We build field machines to order for growers and research stations, mostly one customer at a time. They ask for an autonomous four-wheel farm rover that carries a small sprayer or crates along the rows and pulls a light trailer in the yard.

1. We expect 50 a year.
2. It carries 250 kg, a full 200 litre sprayer, on a flat deck with at least 850 x 700 mm clear and no higher than 900 mm.
3. It tows a 2,000 kg trailer on hard, level ground, a steady pull of 1,800 N. Drawbars are ISO 6489-3 category 0 or ISO 5692-2 rings, on a 20 mm pin. The front takes our 10 mm flat recovery tongue, also with a 20 mm pin.
4. It reaches at least 7 km/h.
5. It does 8 hours of light field work on a charge.
6. With a full deck it climbs a 20 % slope, and stays there with the power off.
7. At the headland it turns on the spot and travels sideways without tearing the soil.
8. All four wheels stay on the ground when one stands on a 60 mm ridge, empty or laden.
9. Crop 350 mm tall passes underneath, between the wheels.
10. For our transport trailer: at most 1,900 mm long, 1,100 mm wide with the wheels straight, 1,600 mm high, and 280 kg empty.
11. It works in rain, mud, dust and spray drift.
12. It knows its place in an open field and sees people ahead, also with a load on the deck.
13. A person standing on either side can stop it, even if the software hangs. A dead rover can be freed and towed away.
14. One person can take a wheel off in the field with hand tools.
15. We are a sheet-metal, welding and machining shop. We have no gear shaper, and anything over 25 kg must be hoisted.

**Design reasoning**

I start with the weights. My sum of the pieces comes to about 244 kg (the first budget was 216 kg), so with 250 kg on deck the rover weighs 494 kg, or 4,846 N. On average that is 1,212 N a wheel laden and 598 N empty. The hard case for the structure is a laden wheel sliding sideways into a rut: at a friction of 0.8 that is 970 N at the ground.

**Turning without tearing the soil**

Skid steering would be simplest. With axles 1,300 mm apart it has to overcome about 0.8 x 4,846 x 0.65 = 2,520 N m of scrub. Wheels 716 mm apart that push with their full peak of 3,740 N give 1,339 N m. It would not turn, and the soil would suffer if it did. Steering the front pair alone allows neither a turn about the rover's middle nor sideways travel. So every wheel steers, 90 degrees each way. A turn on the spot needs less than 70.

Shafts from motors in the hull would have to pass through four kingpins, so each wheel gets its own motor in the hub. The trailer sizes it. Its 1,800 N is 9.2 % of its weight; at the same resistance the empty rover adds 220 N, so each wheel needs 2,020 x 0.2 / 4 = 101 N m. A motor that fits the rim gives 9 N m, so I need at least 11.2 to 1, and take 13 to cover the losses. A simple planetary set with an 18-tooth sun and a fixed carrier would need a 234-tooth ring, 351 mm across at module 1.5, and the rim's bore is 200 mm. Stepped planets do it in less: 52/18 x 90/20 = 13, with a ring of 135 mm pitch diameter. After losses I count on 112 N m rated and 187 N m peak. At 108 rpm that is 8.1 km/h.

A spring-applied brake of 12 N m sits on the motor's shaft, where the gearing makes 156 N m of it. Motor and brake run dry in a sealed can; the gears outside it run in grease. Two 6908 bearings, 142 mm apart, carry the wheel. In the slide the busier one sees about 194 N m / 0.142 m + 606 N = 2.0 kN, against some 10 kN static.

The axle stands 65 mm beyond the kingpin. Steering at rest drags the tyre sideways, braked or not, and therefore costs about 0.8 x 1,212 x 0.065 = 63 N m. A 100:1 strain wave reducer bears 67 N m rated and 157 N m peak, and 90 degrees a second asks 1,500 rpm of a 2,400 rpm motor. It drives the kingpin through a hexagon, so it sees torque only. Two 32006 taper bearings take the wheel's loads. The slide puts about 450 N m on the 30 mm kingpin where it leaves the lower bearing. With its 16 mm bore that is 185 MPa in 42CrMo4, and 8 to 9 kN on each bearing against some 44 kN static.

The fork is 10 mm S355, laser-cut and bent four times. The slide strains it most in the crown, at the hole for the screw that locks the steering under tow. One leg pushes there with half the slide and with 1,513 N upward: 485 N x 234 mm + 1,513 N x 69 mm = 218 N m, or 187 MPa in the 70 x 10 mm that the hole leaves. Left and right forks differ, because only the inner leg has the slot for the axle.

**Keeping four wheels down**

A rigid frame lifts a wheel on the first ridge, and that wheel then neither drives nor brakes. A parallelogram at each corner would keep the kingpins upright but needs several joints. I take one swing arm with one pivot and accept that the kingpin leans up to 5 degrees. The axle stands 465 mm beyond the pivot, so 5 degrees each way gives 81 mm of travel.

The arm is two 20 x 40 x 4 mm steel tubes, welded side by side. At the root the slide bends it with 418 N m, 71 MPa, and twists it with 443 N m, 43 MPa of shear: 103 MPa together. S355 yields at 355, so it bears a single slide. Fatigue at the ends of the welds and at the fork's hole must be worked out, then tested.

The spring's 73 N/mm is about 23 N/mm at the wheel. Laden, the arms are about level; empty, they hang 3.7 degrees, which leaves only 10 mm of droop. Empty is therefore the hard case for the ridge. The loaded diagonal sinks 598/23.4 = 26 mm before the other carries nothing, so the limit is 2 x (10 + 26) = 72 mm.

At full bump the spring pushes with about 48 mm x 73 N/mm = 3.5 kN, 3.2 kN of it upward, 143 mm outside the hull wall. Alone, the 50 x 25 x 3 mm bearer above it would see some 143 MPa as a cantilever, and welded 6063 keeps only about 65. An 8 mm gusset, 100 mm deep, carries the push to a bulkhead.

**One dry box**

The hull is a welded box of 25 mm aluminium tube and 3 mm 5052 sheet. The floor alone weighs 4.7 kg; in steel of that thickness it would be nearly 14. Steel brackets hold the arms, bolted through an 8 mm flank plate, the wall and an 8 mm doubler. Each end of the hull is one sheet with four bends, which saves four upright corner welds.

Eight hours from a 48 V, 100 Ah pack means 600 W on average. The pack weighs 40 kg, so it sits low in the middle and has eyes for the hoist. The eight drivers draw at most 4 x (30 + 5) = 140 A and the converters up to 7 A, too near the 150 A of fuse and isolator for a warm, closed hull: the drivers' limit must be worked out from their derating. The drivers sit in the steering heads, on trays that spread their heat. One 10 mm cable serves each corner. It enters the hull 41 mm above the pivot, where the swing hardly moves it. The wheel's three cores and signal cable go down through the hollow kingpin, with slack for half a turn.

The arch stands ahead of the load. It holds the antennas, the stereo camera and the lidar 0.4 m or more above the deck, and carries a stop button on each shoulder, about 1.25 m up. On the outside of each leg a depth camera watches the side. Both buttons act on a safety relay that opens the contactor, cuts the drivers' torque and drops the brakes, whatever the computer does. A socket in the tail takes 24 V to free a dead rover's brakes, through a switch that has to be held.

**Made fifty at a time**

Fifty rovers suit laser, brake and saw for the hull. Rims, hub covers and stator cups come in hundreds and are sand-cast in A356, then turned, because milling them from solid would turn most of the bar into chips. The 200 steering covers justify a simple mould, so their walls lean 1 degree. The side towards the arm is a separate printed piece, so the cover slides off on the standing rover. We have no gear shaper, so the ring gear's teeth run right through for a broach. Bearings, motors, reducers, brakes, dampers, tyres and the electronics, except one control board, are bought.

Assembly runs from the welded hull to flank plates and brackets, electrics and battery, then the brow with its arch, the four finished corners, and last the deck. To remove a wheel, jack the rover, take off the plug box and unplug, loosen the axle nut, take out the M12 screw, and the axle drops from its slot.

**Against the brief**

- Volume and shop: met; no piece needs a gear shaper. The fitted hull and each finished corner, about 32 kg, go on the hoist.
- Deck: met for size. 850 x 700 mm lies flat between the rails, apart from a 2 mm step at the hatch. It is 774 mm high laden, about 804 empty, of 900. That hatch and frame bear 250 kg isn't shown: the stress under a sprayer's feet has to be worked out; a load test is due.
- Towing: missed with an empty deck; to be tested with 200 kg on it, where the ground grips well. The pull acts about 454 mm up and shifts 1,800 x 454 / 1,300 = 629 N from the front axle to the rear. With 200 kg aboard the front tyres then need a friction of 0.71; empty, they spin, so the deck has to carry ballast. With a full deck the demand is 2,245 N against 2,240 N rated, so that case is missed by a hair and leans on the peak rating. So it tows with 200 kg on the deck and no more: 1,800 + 400 = 2,200 N. That is only 40 N under a rating that rests on guessed losses, so the motors' heat must be checked on a long pull. The miss stays open: the buyer must be asked about the ballast, and gears of 14.5 to 1 would pull with a full deck at over 7 km/h. Both hitches take the 20 mm pin, and the front jaw opens 12 mm. The tail's opens 53.5 mm; its fit to both ISO drawbars has to be checked in the standards.
- Speed: met, 8.1 km/h against 7.
- Eight hours: to be tested. Electronics and brakes take some 110 W of the 600; the rest pushes the laden rover's 445 N at 4 km/h before losses. If the buyer's light work is faster, the pack must grow. Towing flat out takes 5 kW and empties the pack in under an hour.
- Slope: met on firm ground. Climbing takes 950 + 445 N of 2,240, and a friction of 0.29 on average; the brakes hold 3,120 N. Wet soil is to be tested.
- Turning: met for angle. Torque isn't shown: the twist in the tyre's print comes on top of the 63 N m and has to be worked out against the 67 and 157. Steered at rest, each tyre scrapes 65 x 1.57 = 102 mm sideways, so it must steer while rolling or the trail must shrink; soil damage to be tested. With wheels at 90 degrees the rover is 1,246 mm wide. The steering has no brake, so without power the wheels may drift from their angle; if the reducers' friction can't hold them on a slope, it needs one.
- Ridge: met by this sum, 72 mm against 60 with evenly loaded wheels. Uneven loads lower it, so it is to be tested empty.
- Crop: met on even ground, 408 mm laden, in a lane 400 mm wide. With the tail at full bump and the nose at full droop about 360 mm is left, less what the tyres give, so rough ground is to be tested; if they give over 10 mm, the tail's clevis must go higher.
- Size: met, 1,701 x 964 mm, and about 1,431 mm high empty, of 1,900 x 1,100 x 1,600. Mass: 244 kg of 280 by estimate, to be weighed.
- Weather: to be tested.
- Position and sight: to be tested. The arch hides about 15 degrees from the lidar on each side, and a load over 0.4 m high hides what lies beside the tail. Sideways the rover drives straight into these gaps and could run someone over, so a depth camera on the outside of each arch leg, 0.9 m up, watches them. It sees 120 degrees. Looking square to the side, it would miss whoever stands at the tail's end, 1,337 mm behind it, and less than 1,337 / tan 60 = 772 mm out. A printed wedge therefore turns it 30 degrees back, and it sees from 30 degrees ahead of square to straight back along the flank. The test must show that it also finds someone who crouches close to a wheel, and that the computer keeps up with the two more cameras. Straight behind a high load nothing looks, so the tail needs a camera before the rover reverses with one.
- Stopping and freeing: met in the circuit, to be tested on stands; freeing on a slope and towing a dead rover are to be tested too. Nothing but the reducers' friction holds a dead rover's wheels straight. If they swing under tow, it swerves and can run someone over, so before a tow an M10 x 25 hexagon screw goes up through each fork's crown into the knuckle, 48 mm from the kingpin's axis. It has to hold 126 N m, twice the 63 N m above, as two wheels may carry everything on rough ground. That is 2.6 kN, which bends the screw with at most 2.6 kN x 9 mm = 23 N m, or 440 MPa of the 640 that class 8.8 bears. Grease keeps the mud out of the holes. A fork that died askew is jacked clear and pushed round by its tyre until the holes meet. The tyre's edge stands 265 mm from the kingpin, so even the reducer's full 67 N m would take only 253 N. Locked wheels scrub in bends, so the test must include some. On the 20 % slope a freed, laden rover pushes downhill with 950 N and can run over whoever freed it, so the 24 V comes through a switch that drops the brakes when let go, on a 5 m lead. If letting go takes a second, the rover rolls 1.0 m in that time and 0.4 m more while the brakes stop it, so whoever holds the switch stands uphill or well to the side. A tow goes at walking pace, with someone beside it who holds the switch. The four lock screws and the lead with its switch must come with each rover; they aren't in the model yet.
- Wheel removal: met, with a jack, hex keys and a hook spanner. The wheel weighs about 15 kg by my sum, under the hoist's 25.

design.py (build123d, millimetres) builds the pieces and their assembly, and ends with product, the parts list, where each made piece names the folder of its shop programs. Its other words: bodies: what moves as one, the first standing still; joins: how the copies of a body hold; rolls: how it runs on the floor; cables: drawn only; order: each copy with the way it comes from, and how far; show: about six seconds of the product at work; along: threaded on before the wire is fixed; carries: the load of its use; yearly: how many are made in a year; spec: the ratings, loads, sizes and flows of such a product; tools: tool points with their payload. Part 1 of 5:

FILE: design.py
"""Four-wheel farm rover: a welded aluminium hull on four sprung, steered and driven corners. The nose points to -x."""

import math
from collections import defaultdict
from functools import cache

from build123d import *


# ---- Axes
TRACK = 716
PIVOT_X, PIVOT_Z = 185, 457  # swing arm pivots, fore and aft of the middle
KING_X = 585  # kingpins
TRAIL = 65  # the axle stands this far beyond its kingpin
TYRE_R = 200
STEER = 90
DROOP, BUMP = 5, 5  # swing of an arm, 81 mm at the wheel

# ---- Hull
TUBE, TUBE_WALL = 25, 2
SHEET = 3
BELLY_Z = 427
FLOOR_Z = BELLY_Z + TUBE + SHEET
FRAME_Z = 743  # underside of the top frame
DECK_Z = FRAME_Z + TUBE
HULL_X, HULL_Y = 612, 215  # where the flank turns into the nose
FACET = 80
NOSE_X, NOSE_Y = HULL_X + FACET, HULL_Y - FACET
DECK_Y = 423
WING_X, WING_Y = HULL_X - FACET, DECK_Y - FACET
SEAM_X = 488  # side walls meet the nose and tail panels
BAY_X, BULKHEAD_T = 240, 4  # bulkheads of the battery bay
BEARER_X, BEARER_W, BEARER_WALL = 380, 50, 3  # outriggers over the coil-overs
WINDOW, WINDOW_Z = (250, 174), 573  # cable way through each bulkhead
LANE_Y, LANE_Z, GROMMET_HOLE = 152.5, 545, 20  # the corners' cables run beside the battery
LOOM_Y, LOOM_Z, LOOM_HOLE, POLE_Y, POLE_Z = 176, 630, 32, 50, 704  # ways through the bulkheads for the small leads and the battery's
SILL_Y, EDGE_Y, WING_MID = HULL_Y - TUBE / 2, DECK_Y - TUBE / 2, HULL_X - TUBE / 2  # middles of the top tubes
MITRE = 22.5
VENT = 4  # lets the gas out of a tube that is welded shut
WALL_SCREWS = [(s * x, z) for x, z in ((SEAM_X - 25, 635), (267, 579)) for s in (-1, 1)]
BUMPER_X, BUMPER_Y, BUMPER_WING, BUMPER_ARM_Y, BUMPER_WALL = 807, 130, 88, 72, 3
HITCH_W, HITCH_OUT, HITCH_T, HITCH_GAP, HITCH_PIN = 76, 44, 8, 12, 20  # the nose's jaw takes a flat recovery tongue
CLEVIS_GAP, CLEVIS_REACH, CLEVIS_TIP, CLEVIS_BACK = 53.5, 60, 30, 180  # the tail's takes an ISO 6489-3 category 0 drawbar or an ISO 5692-2 ring
EYE_Y, EYE_W, EYE_OUT, EYE_T, EYE_BAR, EYE_ROOT, EYE_SCREWS = -228, 76, 172, 10, 10, 42, 52

# ---- Nose panel, as (y, z)
ISOLATOR_AT, METER_AT, BUTTONS_AT = (24, 674), (-60, 663), ((-42, 621), (-72, 621))
METER_CUT, METER_SCREWS = (50, 29), 78
SOCKETS_AT = ((POLE_Y, 640), (-POLE_Y, 640))  # in the tail, for charging and for releasing the brakes
HULL_VENT_AT, HULL_VENT = (0, 710), (20, 24, 10)  # high in the tail, so that the sealed hull breathes: thread, hexagon, length of thread

# ---- Deck and rails
DECK_T, GASKET_W = 4, 21
SEAL_GAP, THIN_GAP, FOAM = 2, 1, 1.5  # spacers set each gap, and the foam is half as thick again
SPACER_D, WASHER_D = 12, 10
DECK_FRONT, HATCH_Y, DECK_CORNER, LASH_HOLE, EAR_BEND = -415, 211, 22, 12, 10
SILL_SCREWS_X, END_SCREWS = (-590, -390, -340, -170, 0, 170, 340, 390, 590), 140  # the first holds the brow
STRIP_SCREW_Y, WING_SCREW_Y = 242, 282
RAIL_D, RAIL_SPAN, RAIL_H, RAIL_R = 16, 622, 166, 75
RAIL_TAP, RAIL_SLEEVE = 18, (16, 10, TUBE - TUBE_WALL)  # an M8 screw pulls each leg down from under the frame, through a sleeve
BEARER_SLEEVE = (*RAIL_SLEEVE[:2], TUBE - BEARER_WALL)  # the same for the cross rail
CROSS_RAIL_X = -393
FOOT_L, FOOT_W, FOOT_H, FOOT_PITCH, FOOT_FLOOR = 70, 24, 15, 50, 2

# ---- Brow, arch and sensors
BROW_MID = DECK_Z + SEAL_GAP + TUBE / 2
BROW_Z = BROW_MID + TUBE / 2 + SHEET
BROW_BOLTS_X = (-510, -430)
EDGE_SLEEVE, SPAR_SLEEVE = (16, 10, TUBE - TUBE_WALL + SEAL_GAP), (10, 6, TUBE + SEAL_GAP)  # outside, bore, length: the brow is clamped through these
BROW_NOTCH = (-470, 44, 14)  # cable way under each leg: middle, length, depth
LID_T, LID_INSET = 3, 45
LID_SCREWS = [(x, s * y) for x, y in ((-612, 120), (-545, 310), (-455, 310), (-455, 120)) for s in (-1, 1)]
OPENING_X, OPENING, LID_LAND = -533.5, (125, 340), 26  # under the lid
LID_SCREWS += [(-612, 0), (-455, 0), (OPENING_X, 182), (OPENING_X, -182)]  # these squeeze the foam
ARCH_W, ARCH_T, ARCH_WALL = 90, 30, 2
ARCH_X = -WING_X + ARCH_W / 2
ARCH_Y, ARCH_TOP, SHOULDER = 418, 1311, 152
POD_Y, STEREO_X, STEREO_SCREW_Y, LIDAR_X, LIDAR_SCREW_Y = 216, -33, 60, 12, 38  # x from the middle of the arch
TOP_BOX, TOP_PLATE_T, TOP_BOX_X = (106, 268, 45), 6, 10
TOP_SCREWS, TOP_BOSS, TOP_FOOT = (92, 254), 14, 8
POD_BOSS_H = 12
AERIALS_Y, AERIAL_Z = (-106, -55, 55, 106), 20
STOP_CAP, STOP_CAP_SCREWS = (64, 62, 26), 76
BAR_X, BAR_Z, BAR, BAR_WALL, BAR_R, BAR_L, BAR_CAP = -696, 897, 80, 3, 6, 416, 6
LAMP_Y, LAMP_CUT, LAMP_SCREWS = 146, (96, 58), 110
CAMERA_Z, CAMERA_SCREWS = 8, 45
SIDE_Z, SIDE_TURN, SIDE_MID, SIDE_WALL, SIDE_SCREW = 900, 30, 25.5, 3, 22  # the cameras on the arch's legs: height, turn towards the tail, and their wedge's middle, wall and screws
PEDESTAL_X, PEDESTAL = -660, (50, 150)
BAR_LEADS, BAR_LEAD_HOLE = ((-654, -25), (-654, 0)), 12  # from the hull into the pedestal

# ---- Suspension
PLATE, WEB_T, BACK_T, BEND_R = 8, 6, 10, 12
FLANK = (480, BELLY_Z, 612)  # length, bottom, top
DOUBLER_TOP, DOUBLER_WINDOW, DOUBLER_WINDOW_Z = 590, (250, 78), 523  # the plate behind it, inside the wall, is open between the brackets
FLANK_BOLTS = [(s * x, z) for x, z in ((50, 574), (205, 574), (50, 472), (102, 472)) for s in (-1, 1)]
BRACKET_W, BRACKET_TOP, BRACKET_LOW, BRACKET_R, BRACKET_TAB = 102, 540, 416, 38, 50
WEB_LOW, SKIRT, HAUNCH = BELLY_Z + 4, 22, (40, 30)
BRIDGE_T, BRIDGE_Z, BRIDGE_HOLE = 3, 515, 8  # shuts the bracket into a box over the hub
BACK_BOLTS = [(x, z) for x in (-30, 30) for z in (472, 520)]  # x from the pivot
HUB_L, HUB_D, HUB_COLLAR = 91, 45, 56
BUSH, PIVOT_RING, PIVOT_BOLT = (20, 23, 21.5, 30, 1.5), 2, 12  # bore, outside, length, flange, flange thickness; the O-ring round it; the fitted bolt
JAW = HUB_L / 2 + BUSH[4] + 0.2  # half the gap between a bracket's cheeks
GLAND_Z = 498
ARM, ARM_START, ARM_END = 40, PIVOT_X + 34, KING_X - 118  # two 20 x 40 tubes side by side
ARM_WALL, ARM_R, CAP_T, CHEEK_T, ROOT_LAP, TIP_LAP = 4, 6, 5, 8, 60, 70
KNUCKLE_BOLTS, FITTED_HOLE = (KING_X - 104, KING_X - 68), 10.2
ARM_CLIP_X, ARM_CABLE_Y, CORNER_CABLE = 335, -14.5, 10  # the corner's cable lies on the arm
SHOCK_LOW, SHOCK_TOP = (454, 496), (368, 700)
SHOCK_L = math.dist(SHOCK_LOW, SHOCK_TOP)
SHOCK_EAR_T = 6
GUSSET_T, GUSSET_ROOT, GUSSET_TIP, GUSSET_TOE = 8, 100, 12, 10  # the tip stays above the coil-over's nut
DAMPER_D, SPRING_SEAT, SPRING_L = 44, 60, 138
SPRING_D, SPRING_WIRE, SPRING_COILS, SPRING_FREE = 64, 9, 5.5, 163  # 73 N/mm: the arms are level when it is laden, and hang 3.7 degrees when it is empty

# ---- Steering head; heights above the ground
KNUCKLE, KNUCKLE_Z, LEDGE_Z, TOWER_D, TOWER_Z, TOWER_PCD = 96, PIVOT_Z - ARM / 2, PIVOT_Z + ARM / 2, 76, 515, 66
TAPER = (30, 55, 17, 13)  # 32006: bore, outside, width, width of the cup
LOW_CUP_Z, TOP_CUP_Z = 474, 502  # the shoulders of the two cups
KING_SEAL, KING_SEAL_Z = (40, 62, 7), 447
KING_FLANGE, KING_PCD, KING_BORE, KING_NECK, KING_FLATS, NECK_Z = 74, 56, 16, 27, 24, 527
STOP_R, STOP_ANGLE, STOP_HEAD, STOP_DEEP = 44, STEER + 5, 13, 7  # a screw's head on the crown meets a step under the knuckle
LOCK_AT, LOCK_D, LOCK_DEEP = (-30, -38), 10, 14  # for a tow, an M10 x 25 screw goes up through the crown into the knuckle
REDUCER_Z, REDUCER_D, REDUCER_FLANGE, REDUCER_PCD, OUTPUT_PCD, INPUT_PCD = 563, 90, (115, 9), 102, 57, 35.5
OUTPUT_Z, INPUT_Z, HOUSING_TOP = REDUCER_Z - 21, REDUCER_Z + 33.5, REDUCER_Z - REDUCER_FLANGE[1]
HOUSING_D, HOUSING_BORE, HOUSING_FLOOR = 88, 80, TOWER_Z + 6
STEER_MOTOR, STEER_STACK_Z = (85, 13, 63, 51), 606  # outside, stack, stator bore, rotor bore
CASE_D, CASE_RIM, CASE_FLANGE, CASE_TOP, LEAD_Y, LEAD_HOLE = 94, 111, 6, 634, 36, 8
GUIDE_D, BUNG_L, CORE_D, CORE_PITCH = 22, 10, 5, 6  # the wheel's lead is three cores and a signal cable
ENCODER_RING, READER_X, READER_SCREW_Y = (50, 40, 7), 33.5, 7
DRIVER, DRIVER_Y, DRIVER_SCREWS = (130, 28, 56), 64, 110
TRAY_FLANGE, TRAY_LOW, TRAY_SCREW_AT = 130, 457, 38
# its cover
COVER, COVER_R, COVER_LOW, COVER_STEP, COVER_DRAFT = 176, 15, 455, 572, 1
CAP, CAP_TOP_W, CAP_R, CAP_TOP, CAP_DOME, COVER_WALL = 120, 116, 22, 676, 420, 2.5
COVER_SCREW_Z, COVER_SCREW_Y, BREATHER_Z = 466, 35, 494
COVER_JOINT, BACK_FEET = 0.3, (-78, 40)  # the side towards the arm is a piece of its own

# ---- Fork
CROWN_Z, FORK_W, FORK_T, FORK_Y, FORK_KNEE, KNEE_SHIFT = 434, 80, 10, 112, 47, 18
LEG_Y = FORK_Y - FORK_T
CLIP_Z, CLIP_PITCH = 343, 60
TIE_HOLE, TIE_X, TIE_DOWN, TIE_PITCH = 3.5, 3, 13, 60  # cable tie holes in the shoulders
PLUG_BOX, PLUG_BOX_X = (76, 50, 42), 15
PLUG_SCREW_X, PLUG_SCREWS, LEAD_WINDOW, LEAD_WINDOW_X = 30, 41, (21, 26), 38  # from the axle
GUARD_W, GUARD_WALL, GUARD_CROWN, GUARD_LEG = 30, 2, 15, 10  # the lead's guard, and its depths

# ---- Wheel; z along the axle, positive towards the hull
BEAD_R, RIM_R, RIM_BORE = 127, 137.5, 200  # 10 inch rim
RIM_SEAT, RIM_FACE, HUB_FLANGE, HUB_PCD, VALVE_R = 34, 37, 224, 212, 117.5
LUGS, BEAD_GRIP = 24, 1  # the beads stretch onto their seats
# inside the hub
WELL_R, BEAD_Z, RIM_WALL, RIM_LAND = 113, 24, 4, 10
MODULE, SUN, PLANET, PINION, RING, BACKLASH = 1.5, 18, 52, 20, 90, 0.12  # stepped planets, 13 to 1
RING_TIPS = MODULE * (RING - 1.5)  # cut short, to clear the pinions' root fillets
PLANET_R = MODULE * (SUN + PLANET) / 2
PLANET_Z, PLANET_W, PINION_W, PINION_SEAT, DOWEL_R, PLANET_TIMING = -28, 8, 18, 14, 10, 45
RING_D, RING_W, RING_FLANGE = 150, 14, 3
HUB_BEARING, HUB_BEARING_Z, HUB_SEAL = (40, 62, 12), 65, (40, 55, 7)  # 6908
PLANET_BEARING, ROTOR_BEARING, ROTOR_SEAL = (10, 22, 6), (20, 32, 7), (22, 35, 7)  # 6900, 6804
ROTOR_BEARINGS_Z = (-11, 1)
HUB_MOTOR = (150, 25, 116, 98)  # outside, stack, stator bore, rotor bore
CARRIER_Z, CUP_Z, CUP_FLOOR, CUP_BACK, CARRIER_D, CARRIER_PCD = -19, -12, 58, 63, 172, 164
POST_D, POST_R, POST_SUNK, SPIDER_D, SPIDER_T, STUB_D = 20, 54, 2, 134, 8, 30
SUN_SQUARE, DRUM_Z, DRUM_TOP, SUN_TOP = 16, 14, 24, 37  # the square drives the drum and the brake's disc
BRAKE_D, BRAKE_T, BRAKE_PCD, BRAKE_SPACER = 93.5, 19, 85, 11
AXLE_FLANGE, AXLE_SPIGOT, AXLE_FACE, CUP_PCD = 70, 46, 53, 58
AXLE_FLATS, FLATS_L, AXLE_THREAD, AXLE_END, AXLE_BORE, AXLE_HOLLOW = 26, 7, 25, 121, 14.5, 26
BEARING_FLOAT = 0.3  # the axle's screw doesn't preload the hub bearings

# ---- Electrics on the floor, as (x, y, screw pitch along x)
BATTERY, PAD_T, STRAP_X, STRAP_W, STRAP_Y = (440, 280, 230), 3, 120, 40, 166
POLE_X, LIFT_X = 190, 60  # its sockets and lifting eyes, on top
BUFFER = (BAY_X - BULKHEAD_T / 2 - BATTERY[0] / 2 - 0.5, 220, 20)
UNITS = {  # those in the nose stand under the brow's opening, the others under the hatch
    "Main fuse": (OPENING_X, 150, 96), "Contactor": (OPENING_X, 98, 82), "Small fuses": (OPENING_X, 46, 86), "Safety relay": (OPENING_X, 6, 110), "Fuse block": (-309, 0, 96),
    "Computer": (470, 110, 144), "Converter": (470, -10, 134), "Brake converter": (470, -110, 134), "Brake chopper": (305, 0, 84),
}
BOARD_AT, BOARD, BOARD_T, BOARD_HOLES, STANDOFF = (OPENING_X, -98), (100, 120), 1.6, (90, 110), 10
TERMINALS = {  # x and y on the board, and the way that the mouth faces
    "supply": (-43, 38, 180), "coil": (-43, 16, 180), "buttons": (-43, -16, 180), "lamps": (-14, -53, 270), "computer": (-4, 53, 90), "bus": (24, 53, 90),
    "safety": (43, 18, 0), "brakes": (43, -16, 0), "release": (43, -38, 0),
}

# ---- Standard sizes
PITCH = {3: 0.5, 4: 0.7, 5: 0.8, 6: 1, 8: 1.25, 10: 1.5, 12: 1.75}
CORE = {3: 2.5, 4: 3.3, 5: 4.2, 6: 5, 8: 6.8, 10: 8.5, 12: 10.2}
CLEAR = {3: 3.4, 4: 4.5, 5: 5.5, 6: 6.6, 8: 9, 10: 10.5, 12: 13}
SUNK = {4: 9, 5: 11.2}
SEAL_RING = 1  # thickness of a bonded seal
THIN_GRIP, THICK_GRIP = 0.8, 2.4  # a sealing bung is so much larger than its hole: its wall is squeezed by 10 to 20 %
NUT_HOLE, NUT_SINK = 7, 9  # M5 rivet nut
TIGHT_STEEL, TIGHT_ALLOY, TIGHT_CUP = 0.01, 0.02, 0.04  # press fits: ball bearings on steel and in aluminium; cups, bushes and gears
TIGHT_HUB = 0.045  # a turning outer ring in aluminium keeps its grip at 80 C; the bearing's C3 play leaves room for it
PILOT = 2.8  # for a 3.5 tapping screw
UP = (Align.CENTER, Align.CENTER, Align.MIN)
BOTH = (-1, 1)


# ======== Features that the pieces share
def outline(*corners):
    """A face through (x, y) corners; (x, y, r) is rounded."""
    with BuildSketch() as face:
        Polygon(*[c[:2] for c in corners], align=None)
        for x, y, r in (c for c in corners if len(c) > 2 and c[2]):
            fillet(face.vertices().sort_by_distance((x, y, 0))[0], r)
    return face.sketch if face.sketch.faces()[0].normal_at().Z > 0 else Sketch([-face.sketch.faces()[0]])


def mirrored(half):
    """The corners of an outline that is symmetric about the x axis, from those of one half."""
    return [*half, *[(c[0], -c[1], *c[2:]) for c in reversed(half) if c[1]]]


def inset(points, by):
    """An open line of straights, moved to its left."""
    ways = [(Vector(*b) - Vector(*a)).normalized() for a, b in zip(points, points[1:])]
    lefts = [Vector(-w.Y, w.X) for w in ways]
    moved = [Vector(*p) + (a + b) * (by / (1 + a.dot(b))) for p, a, b in zip(points, [lefts[0], *lefts], [*lefts, lefts[-1]])]
    return [(p.X, p.Y) for p in moved]


def folded(points, t, r):
    """The section of a folded sheet that lies to the left of a line of straights."""
    lefts = [(b[0] - a[0]) * (c[1] - b[1]) > (b[1] - a[1]) * (c[0] - b[0]) for a, b, c in zip(points, points[1:], points[2:])]
    near = [(*p, k) for p, k in zip(points, [0, *[r + t * left for left in lefts], 0])]
    far = [(*p, k) for p, k in zip(inset(points, t), [0, *[r + t * (not left) for left in lefts], 0])]
    return outline(*near, *reversed(far))


def turned(*corners, mode=Mode.ADD):
    revolve(Plane.XZ * outline(*corners), Axis.Z, mode=mode)


def ring(outer, inner, z0, z1, mode=Mode.ADD):
    turned((inner / 2, z0), (outer / 2, z0), (outer / 2, z1), (inner / 2, z1), mode=mode)


def block(length, width, z0, z1, r=0, at=(0, 0), mode=Mode.ADD, on=Plane.XY):
    corners = [(at[0] + a * length / 2, at[1] + b * width / 2, r) for a, b in ((-1, -1), (1, -1), (1, 1), (-1, 1))]
    extrude(on.offset(z0) * outline(*corners), z1 - z0, mode=mode)


def circle(pcd, count, start=0):
    return [(pcd / 2 * math.cos(math.radians(start + 360 * k / count)), pcd / 2 * math.sin(math.radians(start + 360 * k / count))) for k in range(count)]


def grid(dx, dy, at=(0, 0)):
    return [(at[0] + a * dx / 2, at[1] + b * dy / 2) for a in (BOTH if dx else (0,)) for b in (BOTH if dy else (0,))]


def facing(at, way):
    """A place whose z points this way."""
    return Plane(origin=at, z_dir=way).location


def on_top(points, z):
    return [Pos(x, y, z) for x, y in points]


def beneath(points, z):
    return [Pos(x, y, z) * Rot(180, 0, 0) for x, y in points]


def drilled(places, d, depth, sink=0):
    """Holes that go down from each place; sink is the mouth of a 90 degree countersink."""
    with Locations(*places):
        Cylinder(d / 2, depth, align=(Align.CENTER, Align.CENTER, Align.MAX), mode=Mode.SUBTRACT)
        if sink:
            Cone(d / 2, sink / 2, (sink - d) / 2, align=(Align.CENTER, Align.CENTER, Align.MAX), mode=Mode.SUBTRACT)


def tapped(places, m, depth):
    """Blind threads, drilled three pitches deeper."""
    drilled(places, m, depth)
    drilled(places, CORE[m], depth + 3 * PITCH[m])


def centred(bore, z, into):
    """The 60 degree mouth in which a lathe's centre runs."""
    return [(bore / 2 + 0.75, z), (bore / 2, z + into * 0.75 * math.sqrt(3))]


def box_tube(length, start=0, end=0, w=TUBE, h=TUBE, wall=TUBE_WALL, r=0):
    """Tube along x, length long on its middle line; a mitre shortens its +y side."""
    block(w, h, -length / 2 - w, length / 2 + w, r, on=Plane.YZ)
    if wall:
        block(w - 2 * wall, h - 2 * wall, -length / 2 - w, length / 2 + w, max(r - wall, 0), on=Plane.YZ, mode=Mode.SUBTRACT)
    a, b = (w * math.tan(math.radians(m)) for m in (start, end))
    extrude(outline((-length / 2 - a, -w), (length / 2 + b, -w), (length / 2 - b, w), (-length / 2 + a, w)), h, both=True, mode=Mode.INTERSECT)


def flank(teeth, tip, root, thick):
    """An involute flank from root to tip as (radius, half the angle that the tooth spans)."""
    pitch = MODULE * teeth / 2
    base = pitch * math.cos(math.radians(20))
    involute = lambda r: math.tan(a := math.acos(min(base / r, 1))) - a
    low = max(root, base)
    radii = [low + (tip - low) * (k / 5) ** 1.5 for k in range(6)]
    return [(r, thick / (2 * pitch) + involute(pitch) - involute(r)) for r in ([root] if root < low else []) + radii]


def gear_face(teeth, inner=False):
    """A gear with a tooth on +x; if inner, the hole of a ring gear with a tooth on +x."""
    pitch = MODULE * teeth / 2
    tip, root = (pitch + 1.25 * MODULE, RING_TIPS / 2) if inner else (pitch + MODULE, pitch - 1.25 * MODULE)
    side = flank(teeth, tip, root, math.pi * MODULE / 2 + (BACKLASH if inner else -BACKLASH))
    polar = lambda r, a: (r * math.cos(a), r * math.sin(a))
    edges, step = [], 2 * math.pi / teeth
    for k in range(teeth):
        mid = (k + inner / 2) * step
        up, down = [polar(r, mid - a) for r, a in side], [polar(r, mid + a) for r, a in side]
        for p in (up, down):
            edges.append(Edge.make_three_point_arc(p[-6], p[-3], p[-1]))
            if len(p) > 6:
                edges.append(Edge.make_line(p[0], p[1]))
        edges += [Edge.make_line(up[-1], down[-1]), Edge.make_line(down[0], polar(root, mid + step - side[0][1]))]
    face = Face(Wire(edges))
    return face if face.normal_at().Z > 0 else -face


# ======== Hull: aluminium tube and sheet, TIG welded
CUT_BACK = TUBE / 2 * math.tan(math.radians(MITRE))
HULL = mirrored([(NOSE_X, NOSE_Y), (HULL_X, HULL_Y), (-HULL_X, HULL_Y), (-NOSE_X, NOSE_Y)])
OUTRIGGER_L, OUTRIGGER_Y = DECK_Y - TUBE - HULL_Y, (DECK_Y - TUBE + HULL_Y) / 2
TUBES = {  # length on the middle line, mitres
    "end tube": (2 * NOSE_Y - 2 * CUT_BACK, MITRE, MITRE),
    "facet tube": (FACET * math.sqrt(2) - 2 * CUT_BACK, MITRE, MITRE),
    "keel tube": (2 * HULL_X - 2 * CUT_BACK, MITRE, MITRE),
    "sill tube": (2 * HULL_X - 2 * CUT_BACK, MITRE, MITRE),
    "edge tube": (2 * WING_X - 2 * CUT_BACK, MITRE, MITRE),
    "wing tube": (WING_Y - HULL_Y - CUT_BACK, 0, MITRE),
    "cross tube": (2 * (HULL_Y - TUBE), 0, 0),
    "front cross tube": (2 * (HULL_Y - TUBE), 0, 0, BEARER_W),
    "eye bar": (WING_Y - HULL_Y - CUT_BACK, 0, MITRE, TUBE, TUBE, 0),
    "arm tube": (ARM_END - ARM_START - 2 * CAP_T, 0, 0, ARM / 2, ARM, ARM_WALL, ARM_R),
    "outrigger": (OUTRIGGER_L, 0, 0),
    "bearer": (OUTRIGGER_L, 0, 0, BEARER_W, TUBE, BEARER_WALL),
    "bumper bar": (2 * BUMPER_Y - 2 * CUT_BACK, MITRE, MITRE, TUBE, TUBE, BUMPER_WALL),
    "bumper wing": (BUMPER_WING - CUT_BACK, 0, MITRE, TUBE, TUBE, BUMPER_WALL),
    "bumper arm": (BUMPER_X - TUBE - NOSE_X, 0, 0, TUBE, TUBE, BUMPER_WALL),
    "brow spar": (HULL_X + DECK_FRONT - TUBE - CUT_BACK, 0, MITRE),
    "brow block": (WING_X + DECK_FRONT - CUT_BACK, 0, MITRE, TUBE, TUBE, 0),
    "brow beam": (2 * (DECK_Y - TUBE), 0, 0),
    "arch leg": (ARCH_TOP - SHOULDER - BROW_Z - CUT_BACK * ARCH_T / TUBE, 0, MITRE, ARCH_T, ARCH_W, ARCH_WALL, 4),
    "arch shoulder": (SHOULDER * math.sqrt(2) - 2 * CUT_BACK * ARCH_T / TUBE, MITRE, MITRE, ARCH_T, ARCH_W, ARCH_WALL, 4),
    "arch beam": (2 * (ARCH_Y - SHOULDER) - 2 * CUT_BACK * ARCH_T / TUBE, MITRE, MITRE, ARCH_T, ARCH_W, ARCH_WALL, 4),
    "camera bar": (BAR_L, 0, 0, BAR, BAR, BAR_WALL, BAR_R),
    "pedestal": (BAR_Z - BAR / 2 - SHEET - BROW_Z, 0, 0, *PEDESTAL, BAR_WALL, 4),
}
SILL_NUTS = [(x, 0) for x in SILL_SCREWS_X]
TAIL_NUTS, FRONT_NUTS = grid(END_SCREWS, 0), grid(END_SCREWS, 0, (0, -BEARER_W / 4))
EDGE_NUTS = [(0, 0), *[p for s in BOTH for p in grid(FOOT_PITCH, 0, (s * RAIL_SPAN / 2, 0))]]
EDGE_BOLTS, EDGE_FEET = [(s * x, 0) for x in BROW_BOLTS_X for s in BOTH], grid(RAIL_SPAN, 0)
WING_NUT = [(WING_SCREW_Y - HULL_Y - TUBES["wing tube"][0] / 2, 0)]
EYE_TAPS = grid(EYE_SCREWS, 0, (EYE_W / 2 - EYE_Y - HULL_Y - TUBES["eye bar"][0] / 2, 0))
OUTRIGGER_NUT = [(STRIP_SCREW_Y - OUTRIGGER_Y, 0)]
BEARER_FOOT = {s: (RAIL_SPAN / 2 - OUTRIGGER_Y, -s * (CROSS_RAIL_X + BEARER_X)) for s in BOTH}  # the cross rail's leg, on the near and the far side
FLOOR_NUTS = [*[p for x, y, pitch in UNITS.values() for p in grid(pitch, 0, (x, y))], *grid(2 * STRAP_X, 2 * STRAP_Y)]
BOARD_SCREWS = grid(*BOARD_HOLES) + grid(BOARD_HOLES[0], 0)
BOARD_POSTS = [(BOARD_AT[0] + x, BOARD_AT[1] + y) for x, y in BOARD_SCREWS]
WALL_H = FRAME_Z - FLOOR_Z


def vented_tube(name):
    with BuildPart() as tube:
        box_tube(*TUBES[name])
        drilled(beneath([(0, 0)], -TUBE / 2), VENT, BUMPER_WALL + 1)
    return tube.part


def plain_tube(name):
    with BuildPart() as tube:
        box_tube(*TUBES[name])
    return tube.part


def nutted_tube(name, nuts):
    with BuildPart() as tube:
        box_tube(*TUBES[name])
        drilled(on_top(nuts, TUBE / 2), NUT_HOLE, BEARER_WALL + 1, NUT_SINK)
    return tube.part


@cache
def make_end_tube():
    return plain_tube("end tube")


@cache
def make_tail_tube():
    return nutted_tube("end tube", TAIL_NUTS)


@cache
def make_facet_tube():
    return plain_tube("facet tube")


@cache
def make_keel_tube():
    return vented_tube("keel tube")


@cache
def make_sill_tube():
    return nutted_tube("sill tube", SILL_NUTS)


def sleeved(points):
    """A bolt goes up through the tube, and through a sleeve that stands on its lower wall; the sleeve's weld is dressed flush."""
    drilled(on_top(points, TUBE / 2), EDGE_SLEEVE[0] + 0.2, BEARER_WALL + 1)
    drilled(beneath(points, -TUBE / 2), CLEAR[8], BEARER_WALL + 1)


@cache
def make_edge_tube():
    with BuildPart() as tube:
        add(nutted_tube("edge tube", EDGE_NUTS))
        sleeved(EDGE_BOLTS + EDGE_FEET)
    return tube.part


@cache
def make_wing_tube():
    with BuildPart() as tube:
        add(nutted_tube("wing tube", WING_NUT))
        drilled(beneath(WING_NUT, -TUBE / 2), NUT_HOLE, TUBE_WALL + 1, NUT_SINK)  # so that it serves left and right
    return tube.part


@cache
def make_edge_sleeve():
    return make_sleeve(*EDGE_SLEEVE)


@cache
def make_rail_sleeve():
    return make_sleeve(*RAIL_SLEEVE)


@cache
def make_bearer_sleeve():
    return make_sleeve(*BEARER_SLEEVE)


@cache
def make_eye_bar():
    """Takes the place of one wing tube, and carries the lashing eye; drawn with the deck's side down."""
    with BuildPart() as bar:
        box_tube(*TUBES["eye bar"])
        tapped(beneath(WING_NUT, -TUBE / 2), 5, 14)
        drilled(on_top(EYE_TAPS, TUBE / 2), 8, TUBE)
    return bar.part


@cache
def make_cross_tube():
    return vented_tube("cross tube")


@cache
def make_front_cross_tube():  # the gaskets of brow and hatch meet on it
    return nutted_tube("front cross tube", FRONT_NUTS)


@cache
def make_outrigger():
    return nutted_tube("outrigger", OUTRIGGER_NUT)


@cache
def make_bearer():
    return vented_tube("bearer")


def rail_bearer(side):
    with BuildPart() as tube:
        add(nutted_tube("bearer", grid(FOOT_PITCH, 0, BEARER_FOOT[side])))
        sleeved([BEARER_FOOT[side]])
    return tube.part


@cache
def make_near_bearer():
    return rail_bearer(-1)


@cache
def make_far_bearer():
    return rail_bearer(1)


@cache
def make_bumper_bar():
    return plain_tube("bumper bar")


@cache
def make_bumper_wing():
    return plain_tube("bumper wing")


@cache
def make_bumper_arm():
    return vented_tube("bumper arm")


def hitch_jaw(back):
    with BuildPart() as jaw:
        extrude(outline(*mirrored([(back, HITCH_W / 2), (-HITCH_OUT, HITCH_W / 2, 6)])), HITCH_T)
        drilled([Pos(-HITCH_OUT / 2, 0, HITCH_T)], HITCH_PIN + 0.5, HITCH_T)
    return jaw.part


@cache
def make_upper_jaw():
    return hitch_jaw(0)


@cache
def make_lower_jaw():
    return hitch_jaw(TUBE - 5)


CLEVIS_H = CLEVIS_GAP + 2 * HITCH_T


@cache
def make_clevis_back():  # spreads the trailer's pull to floor, end tube and tail panel
    with BuildPart() as plate:
        block(CLEVIS_BACK, CLEVIS_H + 2 * HITCH_T, 0, HITCH_T, 12)
    return plate.part


@cache
def make_clevis_jaw():
    with BuildPart() as jaw:
        extrude(outline(*mirrored([(CLEVIS_TIP, CLEVIS_TIP, 20), (-CLEVIS_REACH, CLEVIS_BACK / 2 - 25)])), HITCH_T)
        drilled([Pos(0, 0, HITCH_T)], HITCH_PIN + 0.5, HITCH_T)
    return jaw.part


EYE_HOLES = grid(0, EYE_SCREWS, (-TUBE / 2, -EYE_W / 2))


@cache
def make_lashing_eye():
    knee = EYE_OUT - EYE_W
    with BuildPart() as eye:
        extrude(outline((-TUBE, 0, 3), (-TUBE, -EYE_W, 3), (knee, -EYE_W, 14), (EYE_OUT, 0, 6)), EYE_T)
        extrude(outline((EYE_ROOT, -EYE_BAR, 6), (EYE_ROOT, EYE_BAR - EYE_W, 6), (knee - 4, EYE_BAR - EYE_W, 6), (EYE_OUT - 24, -EYE_BAR, 3)), EYE_T, mode=Mode.SUBTRACT)
        drilled(on_top(EYE_HOLES, EYE_T), CLEAR[8], EYE_T)
    return eye.part


@cache
def make_floor():
    with BuildPart() as floor:
        extrude(outline(*HULL), SHEET)
        drilled(on_top(FLOOR_NUTS, SHEET), NUT_HOLE, SHEET, NUT_SINK)
        drilled(on_top(BOARD_POSTS, SHEET), 4.2, SHEET)
    return floor.part


FLANK_HOLES = FLANK_BOLTS + [(s * PIVOT_X + x, z) for x, z in BACK_BOLTS for s in BOTH]


@cache
def make_side_wall():
    with BuildPart() as wall:
        block(2 * SEAM_X, WALL_H, 0, SHEET, at=(0, WALL_H / 2))
        drilled(on_top([(x, z - FLOOR_Z) for x, z in FLANK_HOLES], SHEET), CLEAR[8], SHEET)
        drilled(on_top(grid(2 * PIVOT_X, 0, (0, GLAND_Z - FLOOR_Z)), SHEET), 26, SHEET)  # welded round to the doubler
        drilled(on_top([(x, z - FLOOR_Z) for x, z in WALL_SCREWS], SHEET), CLEAR[6], SHEET)  # fixing points, shut by their screws
    return wall.part


@cache
def make_wall_doubler():  # spreads the brackets' loads to floor and bulkheads
    with BuildPart() as plate:
        block(2 * BAY_X - BULKHEAD_T, DOUBLER_TOP - FLOOR_Z, 0, PLATE, at=(0, (DOUBLER_TOP - FLOOR_Z) / 2))
        block(*DOUBLER_WINDOW, 0, PLATE, 20, (0, DOUBLER_WINDOW_Z - FLOOR_Z), Mode.SUBTRACT)
        drilled(on_top([(x, z - FLOOR_Z) for x, z in FLANK_HOLES], PLATE), CLEAR[8], PLATE)
        drilled(on_top(grid(2 * PIVOT_X, 0, (0, GLAND_Z - FLOOR_Z)), PLATE), 16, PLATE)  # M16 x 1.5 for the glands
    return plate.part


def end_panel():
    """The panel that wraps an end of the hull; its face lies on x = 0 and looks to -x."""
    half = [(NOSE_X - SEAM_X, HULL_Y), (FACET, HULL_Y), (0, NOSE_Y)]
    extrude(folded(mirrored(half), SHEET, SHEET), WALL_H)


def on_panel(points):
    return [facing((0, y, z - FLOOR_Z), (-1, 0, 0)) for y, z in points]


@cache
def make_nose_panel():
    with BuildPart() as panel:
        end_panel()
        drilled(on_panel([ISOLATOR_AT]), 22.3, SHEET)
        drilled(on_panel(BUTTONS_AT), 16.2, SHEET)
        drilled(on_panel(grid(METER_SCREWS, 0, METER_AT)), CLEAR[3], SHEET)
        block(METER_CUT[0] + 0.6, METER_CUT[1] + 0.6, 0, SHEET, 1, (METER_AT[0], METER_AT[1] - FLOOR_Z), Mode.SUBTRACT, Plane.YZ)
    return panel.part


@cache
def make_tail_panel():
    with BuildPart() as panel:
        end_panel()
        drilled(on_panel(SOCKETS_AT), 22.3, SHEET)
        drilled(on_panel([HULL_VENT_AT]), HULL_VENT[0] + 0.2, SHEET)
    return panel.part


@cache
def make_bulkhead():
    half, snipe, middle = HULL_Y - SHEET, 8, FLOOR_Z + WALL_H / 2
    with BuildPart() as plate:
        extrude(outline(*mirrored([(WALL_H / 2, half - snipe), (WALL_H / 2 - snipe, half), (snipe - WALL_H / 2, half), (-WALL_H / 2, half - snipe)])), BULKHEAD_T)
        block(WINDOW[1], WINDOW[0], 0, BULKHEAD_T, 25, (WINDOW_Z - middle, 0), Mode.SUBTRACT)
        drilled(on_top([(z - middle, s * y) for y, z in ((LANE_Y, GLAND_Z), (LANE_Y, LANE_Z), (POLE_Y, POLE_Z)) for s in BOTH], BULKHEAD_T), GROMMET_HOLE, BULKHEAD_T)
        drilled(on_top(grid(0, 2 * LOOM_Y, (LOOM_Z - middle, 0)), BULKHEAD_T), LOOM_HOLE, BULKHEAD_T)
    return plate.part


@cache
def make_gusset():  # carries a coil-over's push into the bulkhead
    reach = TRACK / 2 - ARM / 2 - SHOCK_EAR_T - HULL_Y
    with BuildPart() as gusset:
        extrude(outline((0, 0), (0, -GUSSET_ROOT), (GUSSET_TOE, -GUSSET_ROOT), (reach, -GUSSET_TIP), (reach, 0)), GUSSET_T)
    return gusset.part


@cache
def make_shock_ear():
    top = FRAME_Z - SHOCK_TOP[1]
    with BuildPart() as ear:
        extrude(outline((-38, top), (0, -31, 14), (38, top)), SHOCK_EAR_T)
        drilled([Pos(0, 0, SHOCK_EAR_T)], CLEAR[10], SHOCK_EAR_T)
    return ear.part


# ======== Arm brackets: welded steel, two on each flank plate
FLANK_Y, DOUBLER_Y = HULL_Y + PLATE, HULL_Y - SHEET - PLATE
BRACKET_BACK = FLANK_Y + BACK_T - TRACK / 2
PIVOT_HOLE = facing((0, JAW + PLATE, 0), (0, 1, 0))
TIE_POINTS = grid(24, 0, (0, 8))  # for a tie round the corner's cable
BRACKET_TIES = on_top(TIE_POINTS, BRACKET_TOP - PIVOT_Z)


@cache
def make_flank_plate():
    with BuildPart() as plate:
        block(FLANK[0], FLANK[2] - FLANK[1], 0, PLATE, 4, (0, (FLANK[2] + FLANK[1]) / 2 - PIVOT_Z))
        drilled(on_top([(x, z - PIVOT_Z) for x, z in FLANK_HOLES], PLATE), CLEAR[8], PLATE)
        drilled(on_top(grid(2 * PIVOT_X, 0, (0, GLAND_Z - PIVOT_Z)), PLATE), GROMMET_HOLE, PLATE)
    return plate.part


BACK_TAPS = [(x, z - PIVOT_Z) for x, z in BACK_BOLTS]


@cache
def make_bracket_back():
    with BuildPart() as plate:
        block(BRACKET_W, BRACKET_TOP - WEB_LOW, 0, BACK_T, at=(0, (BRACKET_TOP + WEB_LOW) / 2 - PIVOT_Z))
        drilled(on_top(BACK_TAPS, BACK_T), 8, BACK_T)
        drilled([Pos(0, GLAND_Z - PIVOT_Z, BACK_T)], GROMMET_HOLE, BACK_T)
    return plate.part


@cache
def make_bracket():
    """Origin on the pivot, in the arm's middle plane; +y points away from the hull."""
    top, low, out = BRACKET_TOP - PIVOT_Z, BRACKET_LOW - PIVOT_Z, JAW + PLATE
    with BuildPart() as bracket:
        extrude(Plane.YZ * folded([(out, low), (out, top), (BRACKET_BACK, top)], PLATE, BEND_R), BRACKET_W / 2, both=True)
        extrude(Plane.XZ * outline((-BRACKET_W / 2, low, BRACKET_R), (BRACKET_W / 2, low, BRACKET_R), (BRACKET_W / 2, top), (-BRACKET_W / 2, top)), TRACK, both=True, mode=Mode.INTERSECT)
        block(BRACKET_TAB + 0.4, PLATE + 0.4, top - PLATE, top, at=(0, -JAW - PLATE / 2), mode=Mode.SUBTRACT)
        drilled([PIVOT_HOLE], PIVOT_BOLT, PLATE)
        drilled(BRACKET_TIES, TIE_HOLE, PLATE)
    return bracket.part


@cache
def make_inner_cheek():
    half, top, low = BRACKET_W / 2 - WEB_T, BRACKET_TOP - PIVOT_Z, WEB_LOW - PIVOT_Z
    with BuildPart() as cheek:
        block(2 * half, top - PLATE - low, 0, PLATE, at=(0, (top - PLATE + low) / 2))
        block(BRACKET_TAB, PLATE, 0, PLATE, at=(0, top - PLATE / 2 - 0.5))
        drilled([Pos(0, 0, PLATE)], PIVOT_BOLT, PLATE)
        drilled([Pos(0, GLAND_Z - PIVOT_Z, PLATE)], GROMMET_HOLE, PLATE)
    return cheek.part


@cache
def make_bracket_web():
    top, low = BRACKET_TOP - PLATE - PIVOT_Z, WEB_LOW - PIVOT_Z
    haunch = [(-JAW, top - SKIRT - HAUNCH[1], 12), (HAUNCH[0] - JAW, top - SKIRT, 60)]  # deep enough for a laden side slope
    with BuildPart() as web:
        extrude(outline((BRACKET_BACK, low), (-JAW, low), *haunch, (JAW, top - SKIRT), (JAW, top, BEND_R + 1), (BRACKET_BACK, top)), WEB_T)
    return web.part


@cache
def make_web_bridge():
    """Spaces the cheeks; the webs close on it, so that a side load on the wheel twists a closed box."""
    with BuildPart() as bridge:
        block(BRACKET_W - 2 * WEB_T, 2 * JAW, 0, BRIDGE_T)
        drilled(on_top(TIE_POINTS, BRIDGE_T), BRIDGE_HOLE, BRIDGE_T)  # pass the tie, and vent and drain the box
    return bridge.part


# ======== Deck and rails
HATCH_SCREWS = [*[(x, s * SILL_Y) for x in SILL_SCREWS_X[1:] for s in BOTH], *[p for x in (DECK_FRONT + BEARER_W / 4, NOSE_X - TUBE / 2) for p in grid(0, END_SCREWS, (x, 0))]]
STRIP_SCREWS = [(0, STRIP_SCREW_Y), (0, EDGE_Y), (WING_MID, WING_SCREW_Y)]
FEET = [(-RAIL_SPAN / 2, EDGE_Y, 0), (RAIL_SPAN / 2, EDGE_Y, 0), (CROSS_RAIL_X, RAIL_SPAN / 2, 90)]
FOOT_SCREWS = [p for x, y, turn in FEET for p in grid(FOOT_PITCH * (not turn), FOOT_PITCH * bool(turn), (x, y))]


def turn_down(sheet, facet, side):
    """Bends a lashing corner down where it passes the frame's facet; facet is x + |y| there."""
    crease, hinge = Plane(origin=(facet + 1, 0, 0), z_dir=(1, side, 0)), Axis((facet + 1, 0, -DECK_T), (-side, 1, 0))
    ear = split(sheet.part, crease, Keep.TOP, Mode.PRIVATE)
    split(bisect_by=crease, keep=Keep.BOTTOM)
    revolve(ear.faces().filter_by(crease)[0], hinge, EAR_BEND)
    add(ear.rotate(hinge, EAR_BEND))


@cache
def make_hatch():
    with BuildPart() as hatch:
        extrude(outline(*mirrored([(NOSE_X + 2, HATCH_Y, DECK_CORNER), (DECK_FRONT + 1, HATCH_Y, 2)])), DECK_T)
        drilled(on_top(HATCH_SCREWS, DECK_T), CLEAR[5], DECK_T, SUNK[5])
        drilled(on_top(grid(0, 2 * (HATCH_Y - DECK_CORNER), (NOSE_X + 2 - DECK_CORNER, 0)), DECK_T), LASH_HOLE, DECK_T)
        for s in BOTH:
            turn_down(hatch, NOSE_X + NOSE_Y, s)
    return hatch.part


@cache
def make_hatch_gasket():
    t = FOAM * SEAL_GAP
    half = [(NOSE_X - 4, NOSE_Y - 2), (HULL_X - 2, HATCH_Y), (DECK_FRONT + 1, HATCH_Y)]
    edge = inset([(NOSE_X - 4, 0), *half, (DECK_FRONT + 1, 0)], GASKET_W)[1:-1]
    stops = [DECK_FRONT + 1 + GASKET_W, -BAY_X - GASKET_W / 2, -BAY_X + GASKET_W / 2, BAY_X - GASKET_W / 2]
    with BuildPart() as gasket:
        extrude(outline(*mirrored(half)), t)
        extrude(outline(*mirrored([*edge[:2], (BAY_X + GASKET_W / 2, edge[1][1], 4)])), t, mode=Mode.SUBTRACT)
        for a, b in zip(stops[::2], stops[1::2]):
            block(b - a, 2 * edge[1][1], 0, t, 4, ((a + b) / 2, 0), Mode.SUBTRACT)
        drilled(on_top(HATCH_SCREWS, t), SPACER_D + 0.4, t)
    return gasket.part


@cache
def make_far_strip():
    with BuildPart() as strip:
        extrude(outline((DECK_FRONT + 1, HATCH_Y + 1, 2), (HULL_X, HATCH_Y + 1, 2), (HULL_X, DECK_Y, DECK_CORNER), (DECK_FRONT + 1, DECK_Y, 2)), DECK_T)
        drilled(on_top(STRIP_SCREWS, DECK_T), CLEAR[5], DECK_T, SUNK[5])
        drilled(on_top(FOOT_SCREWS, DECK_T), CLEAR[5], DECK_T)
        drilled(on_top([foot[:2] for foot in FEET], DECK_T), CLEAR[8], DECK_T)
        drilled([Pos(HULL_X - DECK_CORNER, DECK_Y - DECK_CORNER, DECK_T)], LASH_HOLE, DECK_T)
        turn_down(strip, WING_X + DECK_Y, 1)
    return strip.part


@cache
def make_near_strip():
    with BuildPart() as strip:
        add(mirror(make_far_strip(), Plane.XZ, mode=Mode.PRIVATE))
    return strip.part


@cache
def make_rail():
    with BuildPart() as rail:
        with BuildLine() as path:
            FilletPolyline((-RAIL_SPAN / 2, 0, 0), (-RAIL_SPAN / 2, 0, RAIL_H), (RAIL_SPAN / 2, 0, RAIL_H), (RAIL_SPAN / 2, 0, 0), radius=RAIL_R)
        with BuildSketch():
            with Locations((-RAIL_SPAN / 2, 0)):
                Circle(RAIL_D / 2)
        sweep(path=path.line)
        tapped(beneath(grid(RAIL_SPAN, 0), 0), 8, RAIL_TAP)
    return rail.part


@cache
def make_rail_foot():
    with BuildPart() as foot:
        block(FOOT_L, FOOT_W, 0, FOOT_H, 4)
        drilled([Pos(0, 0, FOOT_H)], RAIL_D + 0.4, FOOT_H - FOOT_FLOOR)
        drilled([Pos(0, 0, FOOT_H)], CLEAR[8], FOOT_H)
        drilled(on_top(grid(FOOT_PITCH, 0), FOOT_H), CLEAR[5], FOOT_H)
    return foot.part


# ======== Brow and arch: one black weldment that carries the sensors
BROW = [(-NOSE_X, NOSE_Y), (-HULL_X, HULL_Y), (-HULL_X, WING_Y), (-WING_X, DECK_Y), (DECK_FRONT, DECK_Y)]
BLOCK_MID = DECK_FRONT - TUBES["brow block"][0] / 2
SPAR_MID = DECK_FRONT - TUBE - TUBES["brow spar"][0] / 2
LEG_MID = ARCH_Y - ARCH_T / 2
SPAR_HOLE, STOP_LEAD, TRUNK_LEAD = 16, (-3.5, 4), (2.5, 6)  # each lead's place in the hole, and its diameter
SPAR_SCREWS, SPAR_SCREW = grid(0, 2 * SILL_Y, (SILL_SCREWS_X[0], 0)), [(SPAR_MID - SILL_SCREWS_X[0], 0)]  # in the brow, and in a spar


@cache
def make_brow_gasket():
    t, way_in = FOAM * SEAL_GAP, inset([(-NOSE_X, 0), *BROW[:2], (DECK_FRONT - TUBE, HULL_Y)], -TUBE)[1:]
    with BuildPart() as gasket:
        extrude(outline(*mirrored([*BROW[:2], (DECK_FRONT, HULL_Y)])), t)
        extrude(outline(*mirrored([(*p, 4) for p in way_in])), t, mode=Mode.SUBTRACT)
        drilled(on_top(SPAR_SCREWS, t), SPAR_SLEEVE[0] + 0.4, t)
    return gasket.part


@cache
def make_spar_sleeve():
    return make_sleeve(*SPAR_SLEEVE)


@cache
def make_brow_spar():
    with BuildPart() as spar:
        box_tube(*TUBES["brow spar"])
        drilled([facing((SPAR_MID - BROW_NOTCH[0], TUBE / 2, 0), (0, 1, 0))], SPAR_HOLE, TUBE)  # cable way
        drilled(on_top(SPAR_SCREW, TUBE / 2), SPAR_SLEEVE[0] + 0.2, TUBE)
    return spar.part


@cache
def make_brow_block():
    with BuildPart() as bar:
        box_tube(*TUBES["brow block"])
        block(BROW_NOTCH[1], 2 * BROW_NOTCH[2], -TUBE / 2, TUBE / 2, 0, (BLOCK_MID - BROW_NOTCH[0], TUBE / 2), Mode.SUBTRACT)
        drilled(on_top([(BLOCK_MID - x, 0) for x in BROW_BOLTS_X], TUBE / 2), 8, TUBE)
    return bar.part


@cache
def make_brow_beam():
    return vented_tube("brow beam")


def lid_face():
    facet, neck, wing, _ = inset([(-NOSE_X, 0), *BROW[:4]], -LID_INSET)[1:]
    front, side = PEDESTAL_X + PEDESTAL[0] / 2 + 5, ARCH_Y - ARCH_T - 8
    return outline(*mirrored([(front, facet[1] + front - facet[0], 3), (*neck, 3), (*wing, 3), (wing[0] + side - wing[1], side, 3), (DECK_FRONT - 2, side, 3)]))


@cache
def make_brow_plate():
    with BuildPart() as plate:
        extrude(outline(*mirrored(BROW)), SHEET)
        block(*OPENING, 0, SHEET, 20, (OPENING_X, 0), Mode.SUBTRACT)
        for s in BOTH:
            block(BROW_NOTCH[1], 20, 0, SHEET, 6, (BROW_NOTCH[0], s * (LEG_MID - 1)), Mode.SUBTRACT)
        drilled(on_top(BAR_LEADS, SHEET), BAR_LEAD_HOLE, SHEET)
        drilled(on_top(SPAR_SCREWS, SHEET), CLEAR[5], SHEET)
        drilled(on_top(LID_SCREWS, SHEET), PILOT, SHEET)
    return plate.part


@cache
def make_brow_lid():
    with BuildPart() as lid:
        extrude(lid_face(), LID_T)
        drilled(on_top(LID_SCREWS, LID_T), 4, LID_T)
    return lid.part


@cache
def make_lid_gasket():
    t = FOAM * THIN_GAP
    with BuildPart() as gasket:
        block(OPENING[0] + 2 * LID_LAND, OPENING[1] + 2 * LID_LAND, 0, t, 46, (OPENING_X, 0))
        extrude(lid_face(), t, mode=Mode.INTERSECT)
        block(*OPENING, 0, t, 20, (OPENING_X, 0), Mode.SUBTRACT)
        drilled(on_top(LID_SCREWS, t), WASHER_D + 0.4, t)
    return gasket.part


def outside(points):
    """Places on an arch tube's outer face, as (along, fore and aft)."""
    return [facing((a, -ARCH_T / 2, b), (0, -1, 0)) for a, b in points]


def inside(points):
    return [facing((a, ARCH_T / 2, b), (0, 1, 0)) for a, b in points]


STOP_WINDOW = 48
SENSOR_NUTS = [*grid(2 * STEREO_SCREW_Y, 0, (0, STEREO_X)), *grid(2 * LIDAR_SCREW_Y, 0, (0, LIDAR_X))]
SENSOR_LEADS = [(0, STEREO_X), (0, LIDAR_X)]
TRUNK_HOLE = (64, 30)  # from the arch into the top box


@cache
def make_arch_leg():
    at = SIDE_Z - BROW_Z - TUBES["arch leg"][0] / 2
    with BuildPart() as leg:
        box_tube(*TUBES["arch leg"])
        drilled(outside([(at, 0)]), 10, ARCH_WALL)  # the side camera's lead
        drilled(outside(grid(2 * SIDE_SCREW, 0, (at, 0))), PILOT, ARCH_WALL)
    return leg.part


@cache
def make_arch_shoulder():
    with BuildPart() as shoulder:
        box_tube(*TUBES["arch shoulder"])
        drilled(outside([(0, 0)]), 22.3, ARCH_WALL)  # stop button
        drilled(inside([(0, 0)]), STOP_WINDOW, ARCH_WALL)
        drilled(inside(grid(STOP_CAP_SCREWS, 0)), PILOT, ARCH_WALL)
    return shoulder.part


@cache
def make_arch_beam():
    with BuildPart() as beam:
        box_tube(*TUBES["arch beam"])
        drilled(outside(grid(2 * POD_Y, 0)), CLEAR[12], ARCH_WALL)
        block(*reversed(TRUNK_HOLE), -ARCH_T / 2, ARCH_WALL - ARCH_T / 2, 8, mode=Mode.SUBTRACT, on=Plane.XZ.reverse())
        drilled(inside(SENSOR_NUTS), NUT_HOLE, ARCH_WALL, NUT_SINK)
        drilled(inside(SENSOR_LEADS), 10, ARCH_WALL)
    return beam.part


POD_BOSS = [(21, POD_BOSS_H), (21, 7), (27, 5), (27, 0)]

@cache
def make_antenna_boss():
    with BuildPart() as boss:
        turned((6, POD_BOSS_H), *POD_BOSS, (6, 0))  # M12 x 1
    return boss.part


@cache
def make_top_plate():
    with BuildPart() as plate:
        block(TOP_BOX[0] + 4, TOP_BOX[1] + 36, 0, TOP_PLATE_T, 4)
        block(*TRUNK_HOLE, 0, TOP_PLATE_T, 8, (-TOP_BOX_X, 0), Mode.SUBTRACT)
        drilled(on_top(grid(*TOP_SCREWS), TOP_PLATE_T), 4, TOP_PLATE_T)
    return plate.part


@cache
def make_top_box():
    length, width, height = TOP_BOX
    with BuildPart() as box:
        block(length, width, THIN_GAP, height, 5)
        fillet(box.faces().sort_by(Axis.Z)[-1].edges(), 2)
        block(length - 6, width - 6, 0, height - 3, 2, mode=Mode.SUBTRACT)
        for at in grid(*TOP_SCREWS):
            block(TOP_BOSS, TOP_BOSS, THIN_GAP, height - 2, 5, at)
            with Locations(at):
                Cylinder(TOP_FOOT / 2, THIN_GAP, align=UP)
        drilled(on_top(grid(*TOP_SCREWS), height), CLEAR[4], height)
        drilled(on_top(grid(*TOP_SCREWS), height), 8, 5.5)
        drilled([facing((length / 2, y, AERIAL_Z), (1, 0, 0)) for y in AERIALS_Y], 6.5, 3)
        drilled([facing((-length / 2 + 20, -width / 2, 12), (0, -1, 0))], 5, 3)  # breather
    return box.part


@cache
def make_box_gasket():
    t, length, width = FOAM * THIN_GAP, *TOP_BOX[:2]
    with BuildPart() as gasket:
        block(length + 2, width + 2, 0, t, 6)
        block(length - 10, width - 2 * TOP_BOSS - 2, 0, t, 3, mode=Mode.SUBTRACT)
        drilled(on_top(grid(*TOP_SCREWS), t), TOP_FOOT + 0.4, t)
    return gasket.part


@cache
def make_stop_cap():
    length, width, height = STOP_CAP
    with BuildPart() as cap:
        block(length, width, 0, height, 8)
        chamfer(cap.faces().sort_by(Axis.Z)[-1].edges(), 4)
        block(STOP_CAP_SCREWS + 12, 16, 0, 3, 6)
        block(length - 6, width - 6, 0, height - 4, 5, mode=Mode.SUBTRACT)
        drilled(on_top(grid(STOP_CAP_SCREWS, 0), 3), 4, 3)
    return cap.part


SIDE_FACE = Pos(0, 0, SIDE_MID) * Rot(0, SIDE_TURN, 0)  # the camera's seat on its wedge; z points away from the leg, x to the tail


@cache
def make_camera_wedge():
    """Turns a side camera towards the tail; open at the back, and the same on both legs."""
    lean, low = math.tan(math.radians(SIDE_TURN)), SIDE_MID - SIDE_WALL / math.cos(math.radians(SIDE_TURN))
    with BuildPart() as wedge:
        extrude(Plane.XZ * outline((-39, 0), (39, 0), (39, SIDE_MID - 39 * lean), (-39, SIDE_MID + 39 * lean)), 14, both=True)
        block(16, 2 * SIDE_SCREW + 14, 0, SIDE_WALL, 6)
        extrude(Plane.XZ * outline((-36, 0), (34, 0), (34, low - 34 * lean), (-36, low + 36 * lean)), 11, both=True, mode=Mode.SUBTRACT)
        drilled([SIDE_FACE * p for p in on_top(grid(CAMERA_SCREWS, 0), 0)], CLEAR[3], SIDE_WALL + 0.5)
        drilled([Pos(0, 0, SIDE_MID + 3)], 10, 10)  # cable way
        drilled(on_top(grid(0, 2 * SIDE_SCREW), SIDE_WALL), 4, SIDE_WALL)
    return wedge.part


def bar_front(points):
    """Places on the camera bar's front, as (along, up); its +y side looks ahead."""
    return [facing((a, BAR / 2, b), (0, 1, 0)) for a, b in points]


def bar_back(points):
    return [facing((a, -BAR / 2, b), (0, -1, 0)) for a, b in points]


LAMP_HOLES = [p for s in BOTH for p in grid(LAMP_SCREWS, 0, (s * LAMP_Y, 0))]
CAMERA_HOLES = grid(CAMERA_SCREWS, 0, (0, CAMERA_Z))
BAR_LEAD = (80, 16, -24)  # cable way into the pedestal


@cache
def make_camera_bar():
    with BuildPart() as bar:
        box_tube(*TUBES["camera bar"])
        for s in BOTH:
            block(LAMP_CUT[0] + 0.6, LAMP_CUT[1] + 0.6, -BAR, BAR, 6, (s * LAMP_Y, 0), Mode.SUBTRACT, Plane.XZ)
        block(*BAR_LEAD[:2], -BAR / 2, BAR_WALL - BAR / 2, 6, (0, BAR_LEAD[2]), Mode.SUBTRACT)
        drilled(bar_front(CAMERA_HOLES), CLEAR[3], BAR_WALL)
        drilled(bar_front([(0, CAMERA_Z)]), 14, BAR_WALL)
        drilled(bar_back(CAMERA_HOLES), 8, BAR_WALL)  # for the driver
        drilled(bar_back(LAMP_HOLES), PILOT, BAR_WALL)
    return bar.part


@cache
def make_bar_cap():
    with BuildPart() as cap:
        block(BAR, BAR, 0, BAR_CAP, BAR_R)
        fillet(cap.faces().sort_by(Axis.Z)[-1].edges(), 3)
        block(BAR - 2 * BAR_WALL - 0.3, BAR - 2 * BAR_WALL - 0.3, -4, 0, BAR_R - BAR_WALL)
        block(BAR - 12, BAR - 12, -4, BAR_CAP - 3, 2, mode=Mode.SUBTRACT)
    return cap.part


PEDESTAL_DRAIN = facing((5 - TUBES["pedestal"][0] / 2, PEDESTAL[0] / 2, 0), (0, 1, 0))
